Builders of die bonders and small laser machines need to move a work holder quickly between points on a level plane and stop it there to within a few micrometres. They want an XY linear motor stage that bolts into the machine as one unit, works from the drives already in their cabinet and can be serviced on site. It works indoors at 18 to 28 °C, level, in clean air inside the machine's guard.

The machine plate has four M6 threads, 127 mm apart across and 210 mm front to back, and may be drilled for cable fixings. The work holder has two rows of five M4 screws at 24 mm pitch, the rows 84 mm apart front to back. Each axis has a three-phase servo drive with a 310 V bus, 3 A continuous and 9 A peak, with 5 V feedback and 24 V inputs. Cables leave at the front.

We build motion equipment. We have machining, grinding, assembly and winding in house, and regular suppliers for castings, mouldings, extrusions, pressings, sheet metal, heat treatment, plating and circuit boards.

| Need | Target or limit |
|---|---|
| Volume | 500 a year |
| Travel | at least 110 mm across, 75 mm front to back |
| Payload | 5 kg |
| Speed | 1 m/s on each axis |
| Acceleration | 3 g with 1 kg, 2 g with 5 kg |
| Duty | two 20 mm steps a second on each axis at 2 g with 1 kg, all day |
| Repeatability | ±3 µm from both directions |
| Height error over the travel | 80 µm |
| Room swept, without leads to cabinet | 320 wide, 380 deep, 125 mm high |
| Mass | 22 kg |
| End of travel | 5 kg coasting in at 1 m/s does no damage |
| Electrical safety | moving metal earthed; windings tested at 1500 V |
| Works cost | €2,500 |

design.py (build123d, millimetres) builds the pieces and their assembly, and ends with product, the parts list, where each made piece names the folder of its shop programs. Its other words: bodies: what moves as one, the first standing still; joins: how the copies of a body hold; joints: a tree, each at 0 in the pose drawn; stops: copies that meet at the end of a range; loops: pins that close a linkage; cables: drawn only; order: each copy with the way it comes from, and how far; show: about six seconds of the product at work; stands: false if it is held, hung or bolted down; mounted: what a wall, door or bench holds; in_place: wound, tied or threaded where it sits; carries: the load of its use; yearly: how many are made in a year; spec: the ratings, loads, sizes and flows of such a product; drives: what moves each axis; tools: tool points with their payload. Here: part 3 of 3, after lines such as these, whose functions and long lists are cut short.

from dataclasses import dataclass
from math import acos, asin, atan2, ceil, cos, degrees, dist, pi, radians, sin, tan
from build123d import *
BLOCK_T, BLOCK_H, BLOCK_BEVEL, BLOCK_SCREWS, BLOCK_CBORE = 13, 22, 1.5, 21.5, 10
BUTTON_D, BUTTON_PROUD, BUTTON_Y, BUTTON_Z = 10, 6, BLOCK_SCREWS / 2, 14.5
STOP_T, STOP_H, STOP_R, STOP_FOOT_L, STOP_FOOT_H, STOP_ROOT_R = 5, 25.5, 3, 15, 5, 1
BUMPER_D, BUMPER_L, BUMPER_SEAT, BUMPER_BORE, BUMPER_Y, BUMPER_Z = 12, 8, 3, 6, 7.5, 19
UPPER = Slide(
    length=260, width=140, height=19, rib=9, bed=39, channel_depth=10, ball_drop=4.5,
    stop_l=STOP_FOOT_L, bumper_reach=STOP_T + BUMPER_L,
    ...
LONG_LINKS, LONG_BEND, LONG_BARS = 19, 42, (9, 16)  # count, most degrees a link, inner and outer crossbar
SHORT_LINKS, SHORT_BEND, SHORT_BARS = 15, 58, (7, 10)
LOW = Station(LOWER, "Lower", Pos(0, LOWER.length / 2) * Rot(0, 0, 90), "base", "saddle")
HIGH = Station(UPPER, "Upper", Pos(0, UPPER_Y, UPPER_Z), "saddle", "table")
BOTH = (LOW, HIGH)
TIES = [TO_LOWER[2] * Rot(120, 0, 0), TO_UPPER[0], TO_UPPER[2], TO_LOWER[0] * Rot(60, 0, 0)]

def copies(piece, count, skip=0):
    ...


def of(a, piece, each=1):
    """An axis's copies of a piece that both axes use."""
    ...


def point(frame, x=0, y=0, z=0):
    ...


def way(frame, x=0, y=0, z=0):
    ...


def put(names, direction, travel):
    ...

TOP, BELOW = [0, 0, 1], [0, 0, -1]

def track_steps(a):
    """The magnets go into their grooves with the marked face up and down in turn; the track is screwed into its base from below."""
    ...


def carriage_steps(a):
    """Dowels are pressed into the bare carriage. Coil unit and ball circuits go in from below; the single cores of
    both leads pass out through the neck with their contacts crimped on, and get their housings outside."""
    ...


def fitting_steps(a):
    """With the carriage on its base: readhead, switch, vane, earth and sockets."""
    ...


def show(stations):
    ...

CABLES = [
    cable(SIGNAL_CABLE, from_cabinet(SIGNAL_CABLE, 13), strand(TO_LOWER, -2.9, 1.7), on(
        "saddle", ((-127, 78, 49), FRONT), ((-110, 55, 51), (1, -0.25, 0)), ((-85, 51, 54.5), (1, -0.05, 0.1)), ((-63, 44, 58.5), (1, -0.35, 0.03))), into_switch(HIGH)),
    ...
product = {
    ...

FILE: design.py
    # Below 46 N/A: rated at 2.4 A and 33 W cold, peak at 8.4 A. Above 32 N/A: rated at 1.6 A and 15 W cold, peak at 5.8 A.
    # Peak thrust gives 3 g or more with 1 kg on the table. The heat goes through the core into the carriage.
    "drives": [
        {"joint": "lower", "by": ["Lower magnet plate-1", "Lower coil-1"], "rated": 110, "peak": 380, "speed": 1000},
        {"joint": "upper", "by": ["Upper magnet plate-1", "Upper coil-1"], "rated": 50, "peak": 180, "speed": 1000},
    ],
    "tools": [{"on": "Table-1", "at": point(HIGH.carriage, z=UPPER.top), "payload_kg": 5}],
    "cables": CABLES,
    "order": [
        *track_steps(LOW), *carriage_steps(LOW), *track_steps(HIGH), *carriage_steps(HIGH),
        {"put": ["@Lower bed"]}, put(["@Lower slider"], [0, -1, 0], 210),
        {"group": "front stop", "steps": [{"put": ["Stop block-1"]}, put(copies("Lower bumper", 2), [0, 1, 0], 12)]},
        {"group": "rear stop", "steps": [{"put": ["Stop block-2"]}, put(copies("Lower bumper", 2, 2), [0, -1, 0], 12)]},
        put(["@front stop", "@rear stop"], TOP, 30), put(copies("Stop block screw", 6), TOP, 35),
        *fitting_steps(LOW), put(["Rating plate-1"], [-1, 0, 0], 10),
        {"group": "upper bed with tray", "steps": [{"put": ["@Upper bed"]}, put(["Chain tray-1"], [0, 1, 0], 10), put(copies("Tray screw", 4), [0, 1, 0], 15)]},
        put(["@upper bed with tray"], TOP, 20), put(copies("Stack screw", 8), TOP, 30),
        put(["@Upper slider"], [1, 0, 0], 180),
        put(copies("Stop plate", 2), TOP, 30), put(copies("Stop plate screw", 4), TOP, 35),
        *(step for k in (0, 1) for step in (put(copies("Upper bumper", 2, 2 * k), [1 - 2 * k, 0, 0], 10), put(copies("Bumper screw", 2, 2 * k), [1 - 2 * k, 0, 0], 15))),
        *fitting_steps(HIGH),
        {"group": "plate", "steps": [{"put": ["Chain plate-1"]}, put(["Moving chain end-2"], BELOW, 20), put(copies("Chain end screw", 2, 4), BELOW, 20)]},
        put(["@plate"], TOP, 30), *({"put": [screw], "path": [[0, 10, 0], [k * 60, 0, 0]]} for screw, k in zip(copies("Chain plate screw", 2), (-1, 1))),
        put(["Moving chain end-1", "Fixed chain end-2"], TOP, 20), put(copies("Chain end screw", 4), TOP, 20), put(["Fixed chain end-1"], TOP, 20),
        *({"put": [link], "in_place": "opened"} for link in copies("Long chain link", LONG_LINKS) + copies("Short chain link", SHORT_LINKS)),
        *(put(of(a, "Motor plug") + of(a, "Hall plug"), way(a.base, x=-1), 10) for a in BOTH),
        {"put": copies("Cable tie", len(TIES)), "in_place": "tied"},
    ],
    "show": show([(-78, -28, 1), (-78, 51, 0.9), (42, 51, 1.1), (42, -28, 0.9), (12, -28, 0.5), (-18, -28, 0.5), (-18, 0, 0.5), (0, 0, 0.5)]),
    "carries": [{"on": ["Table-1"], "newtons": 50}],
    "stands": False,  # it is bolted down level, inside the guard of the machine that it serves
    "mounted": ["Lower base-1", "Fixed chain end-1"],  # each by the machine's own screws
    "spec": {
        "grams": 19000,
        "loads": [  # a carriage that runs into its bumpers
            {"on": "Stop block-1", "newtons": 4500, "way": way(LOW.base, x=-1), "at": point(LOW.ends[0], BLOCK_T, 0, BUTTON_Z)},
            {"on": "Stop plate-1", "newtons": 3000, "way": way(HIGH.base, x=-1), "at": point(HIGH.ends[0], STOP_T, 0, BUMPER_Z)},
        ],
    },
}
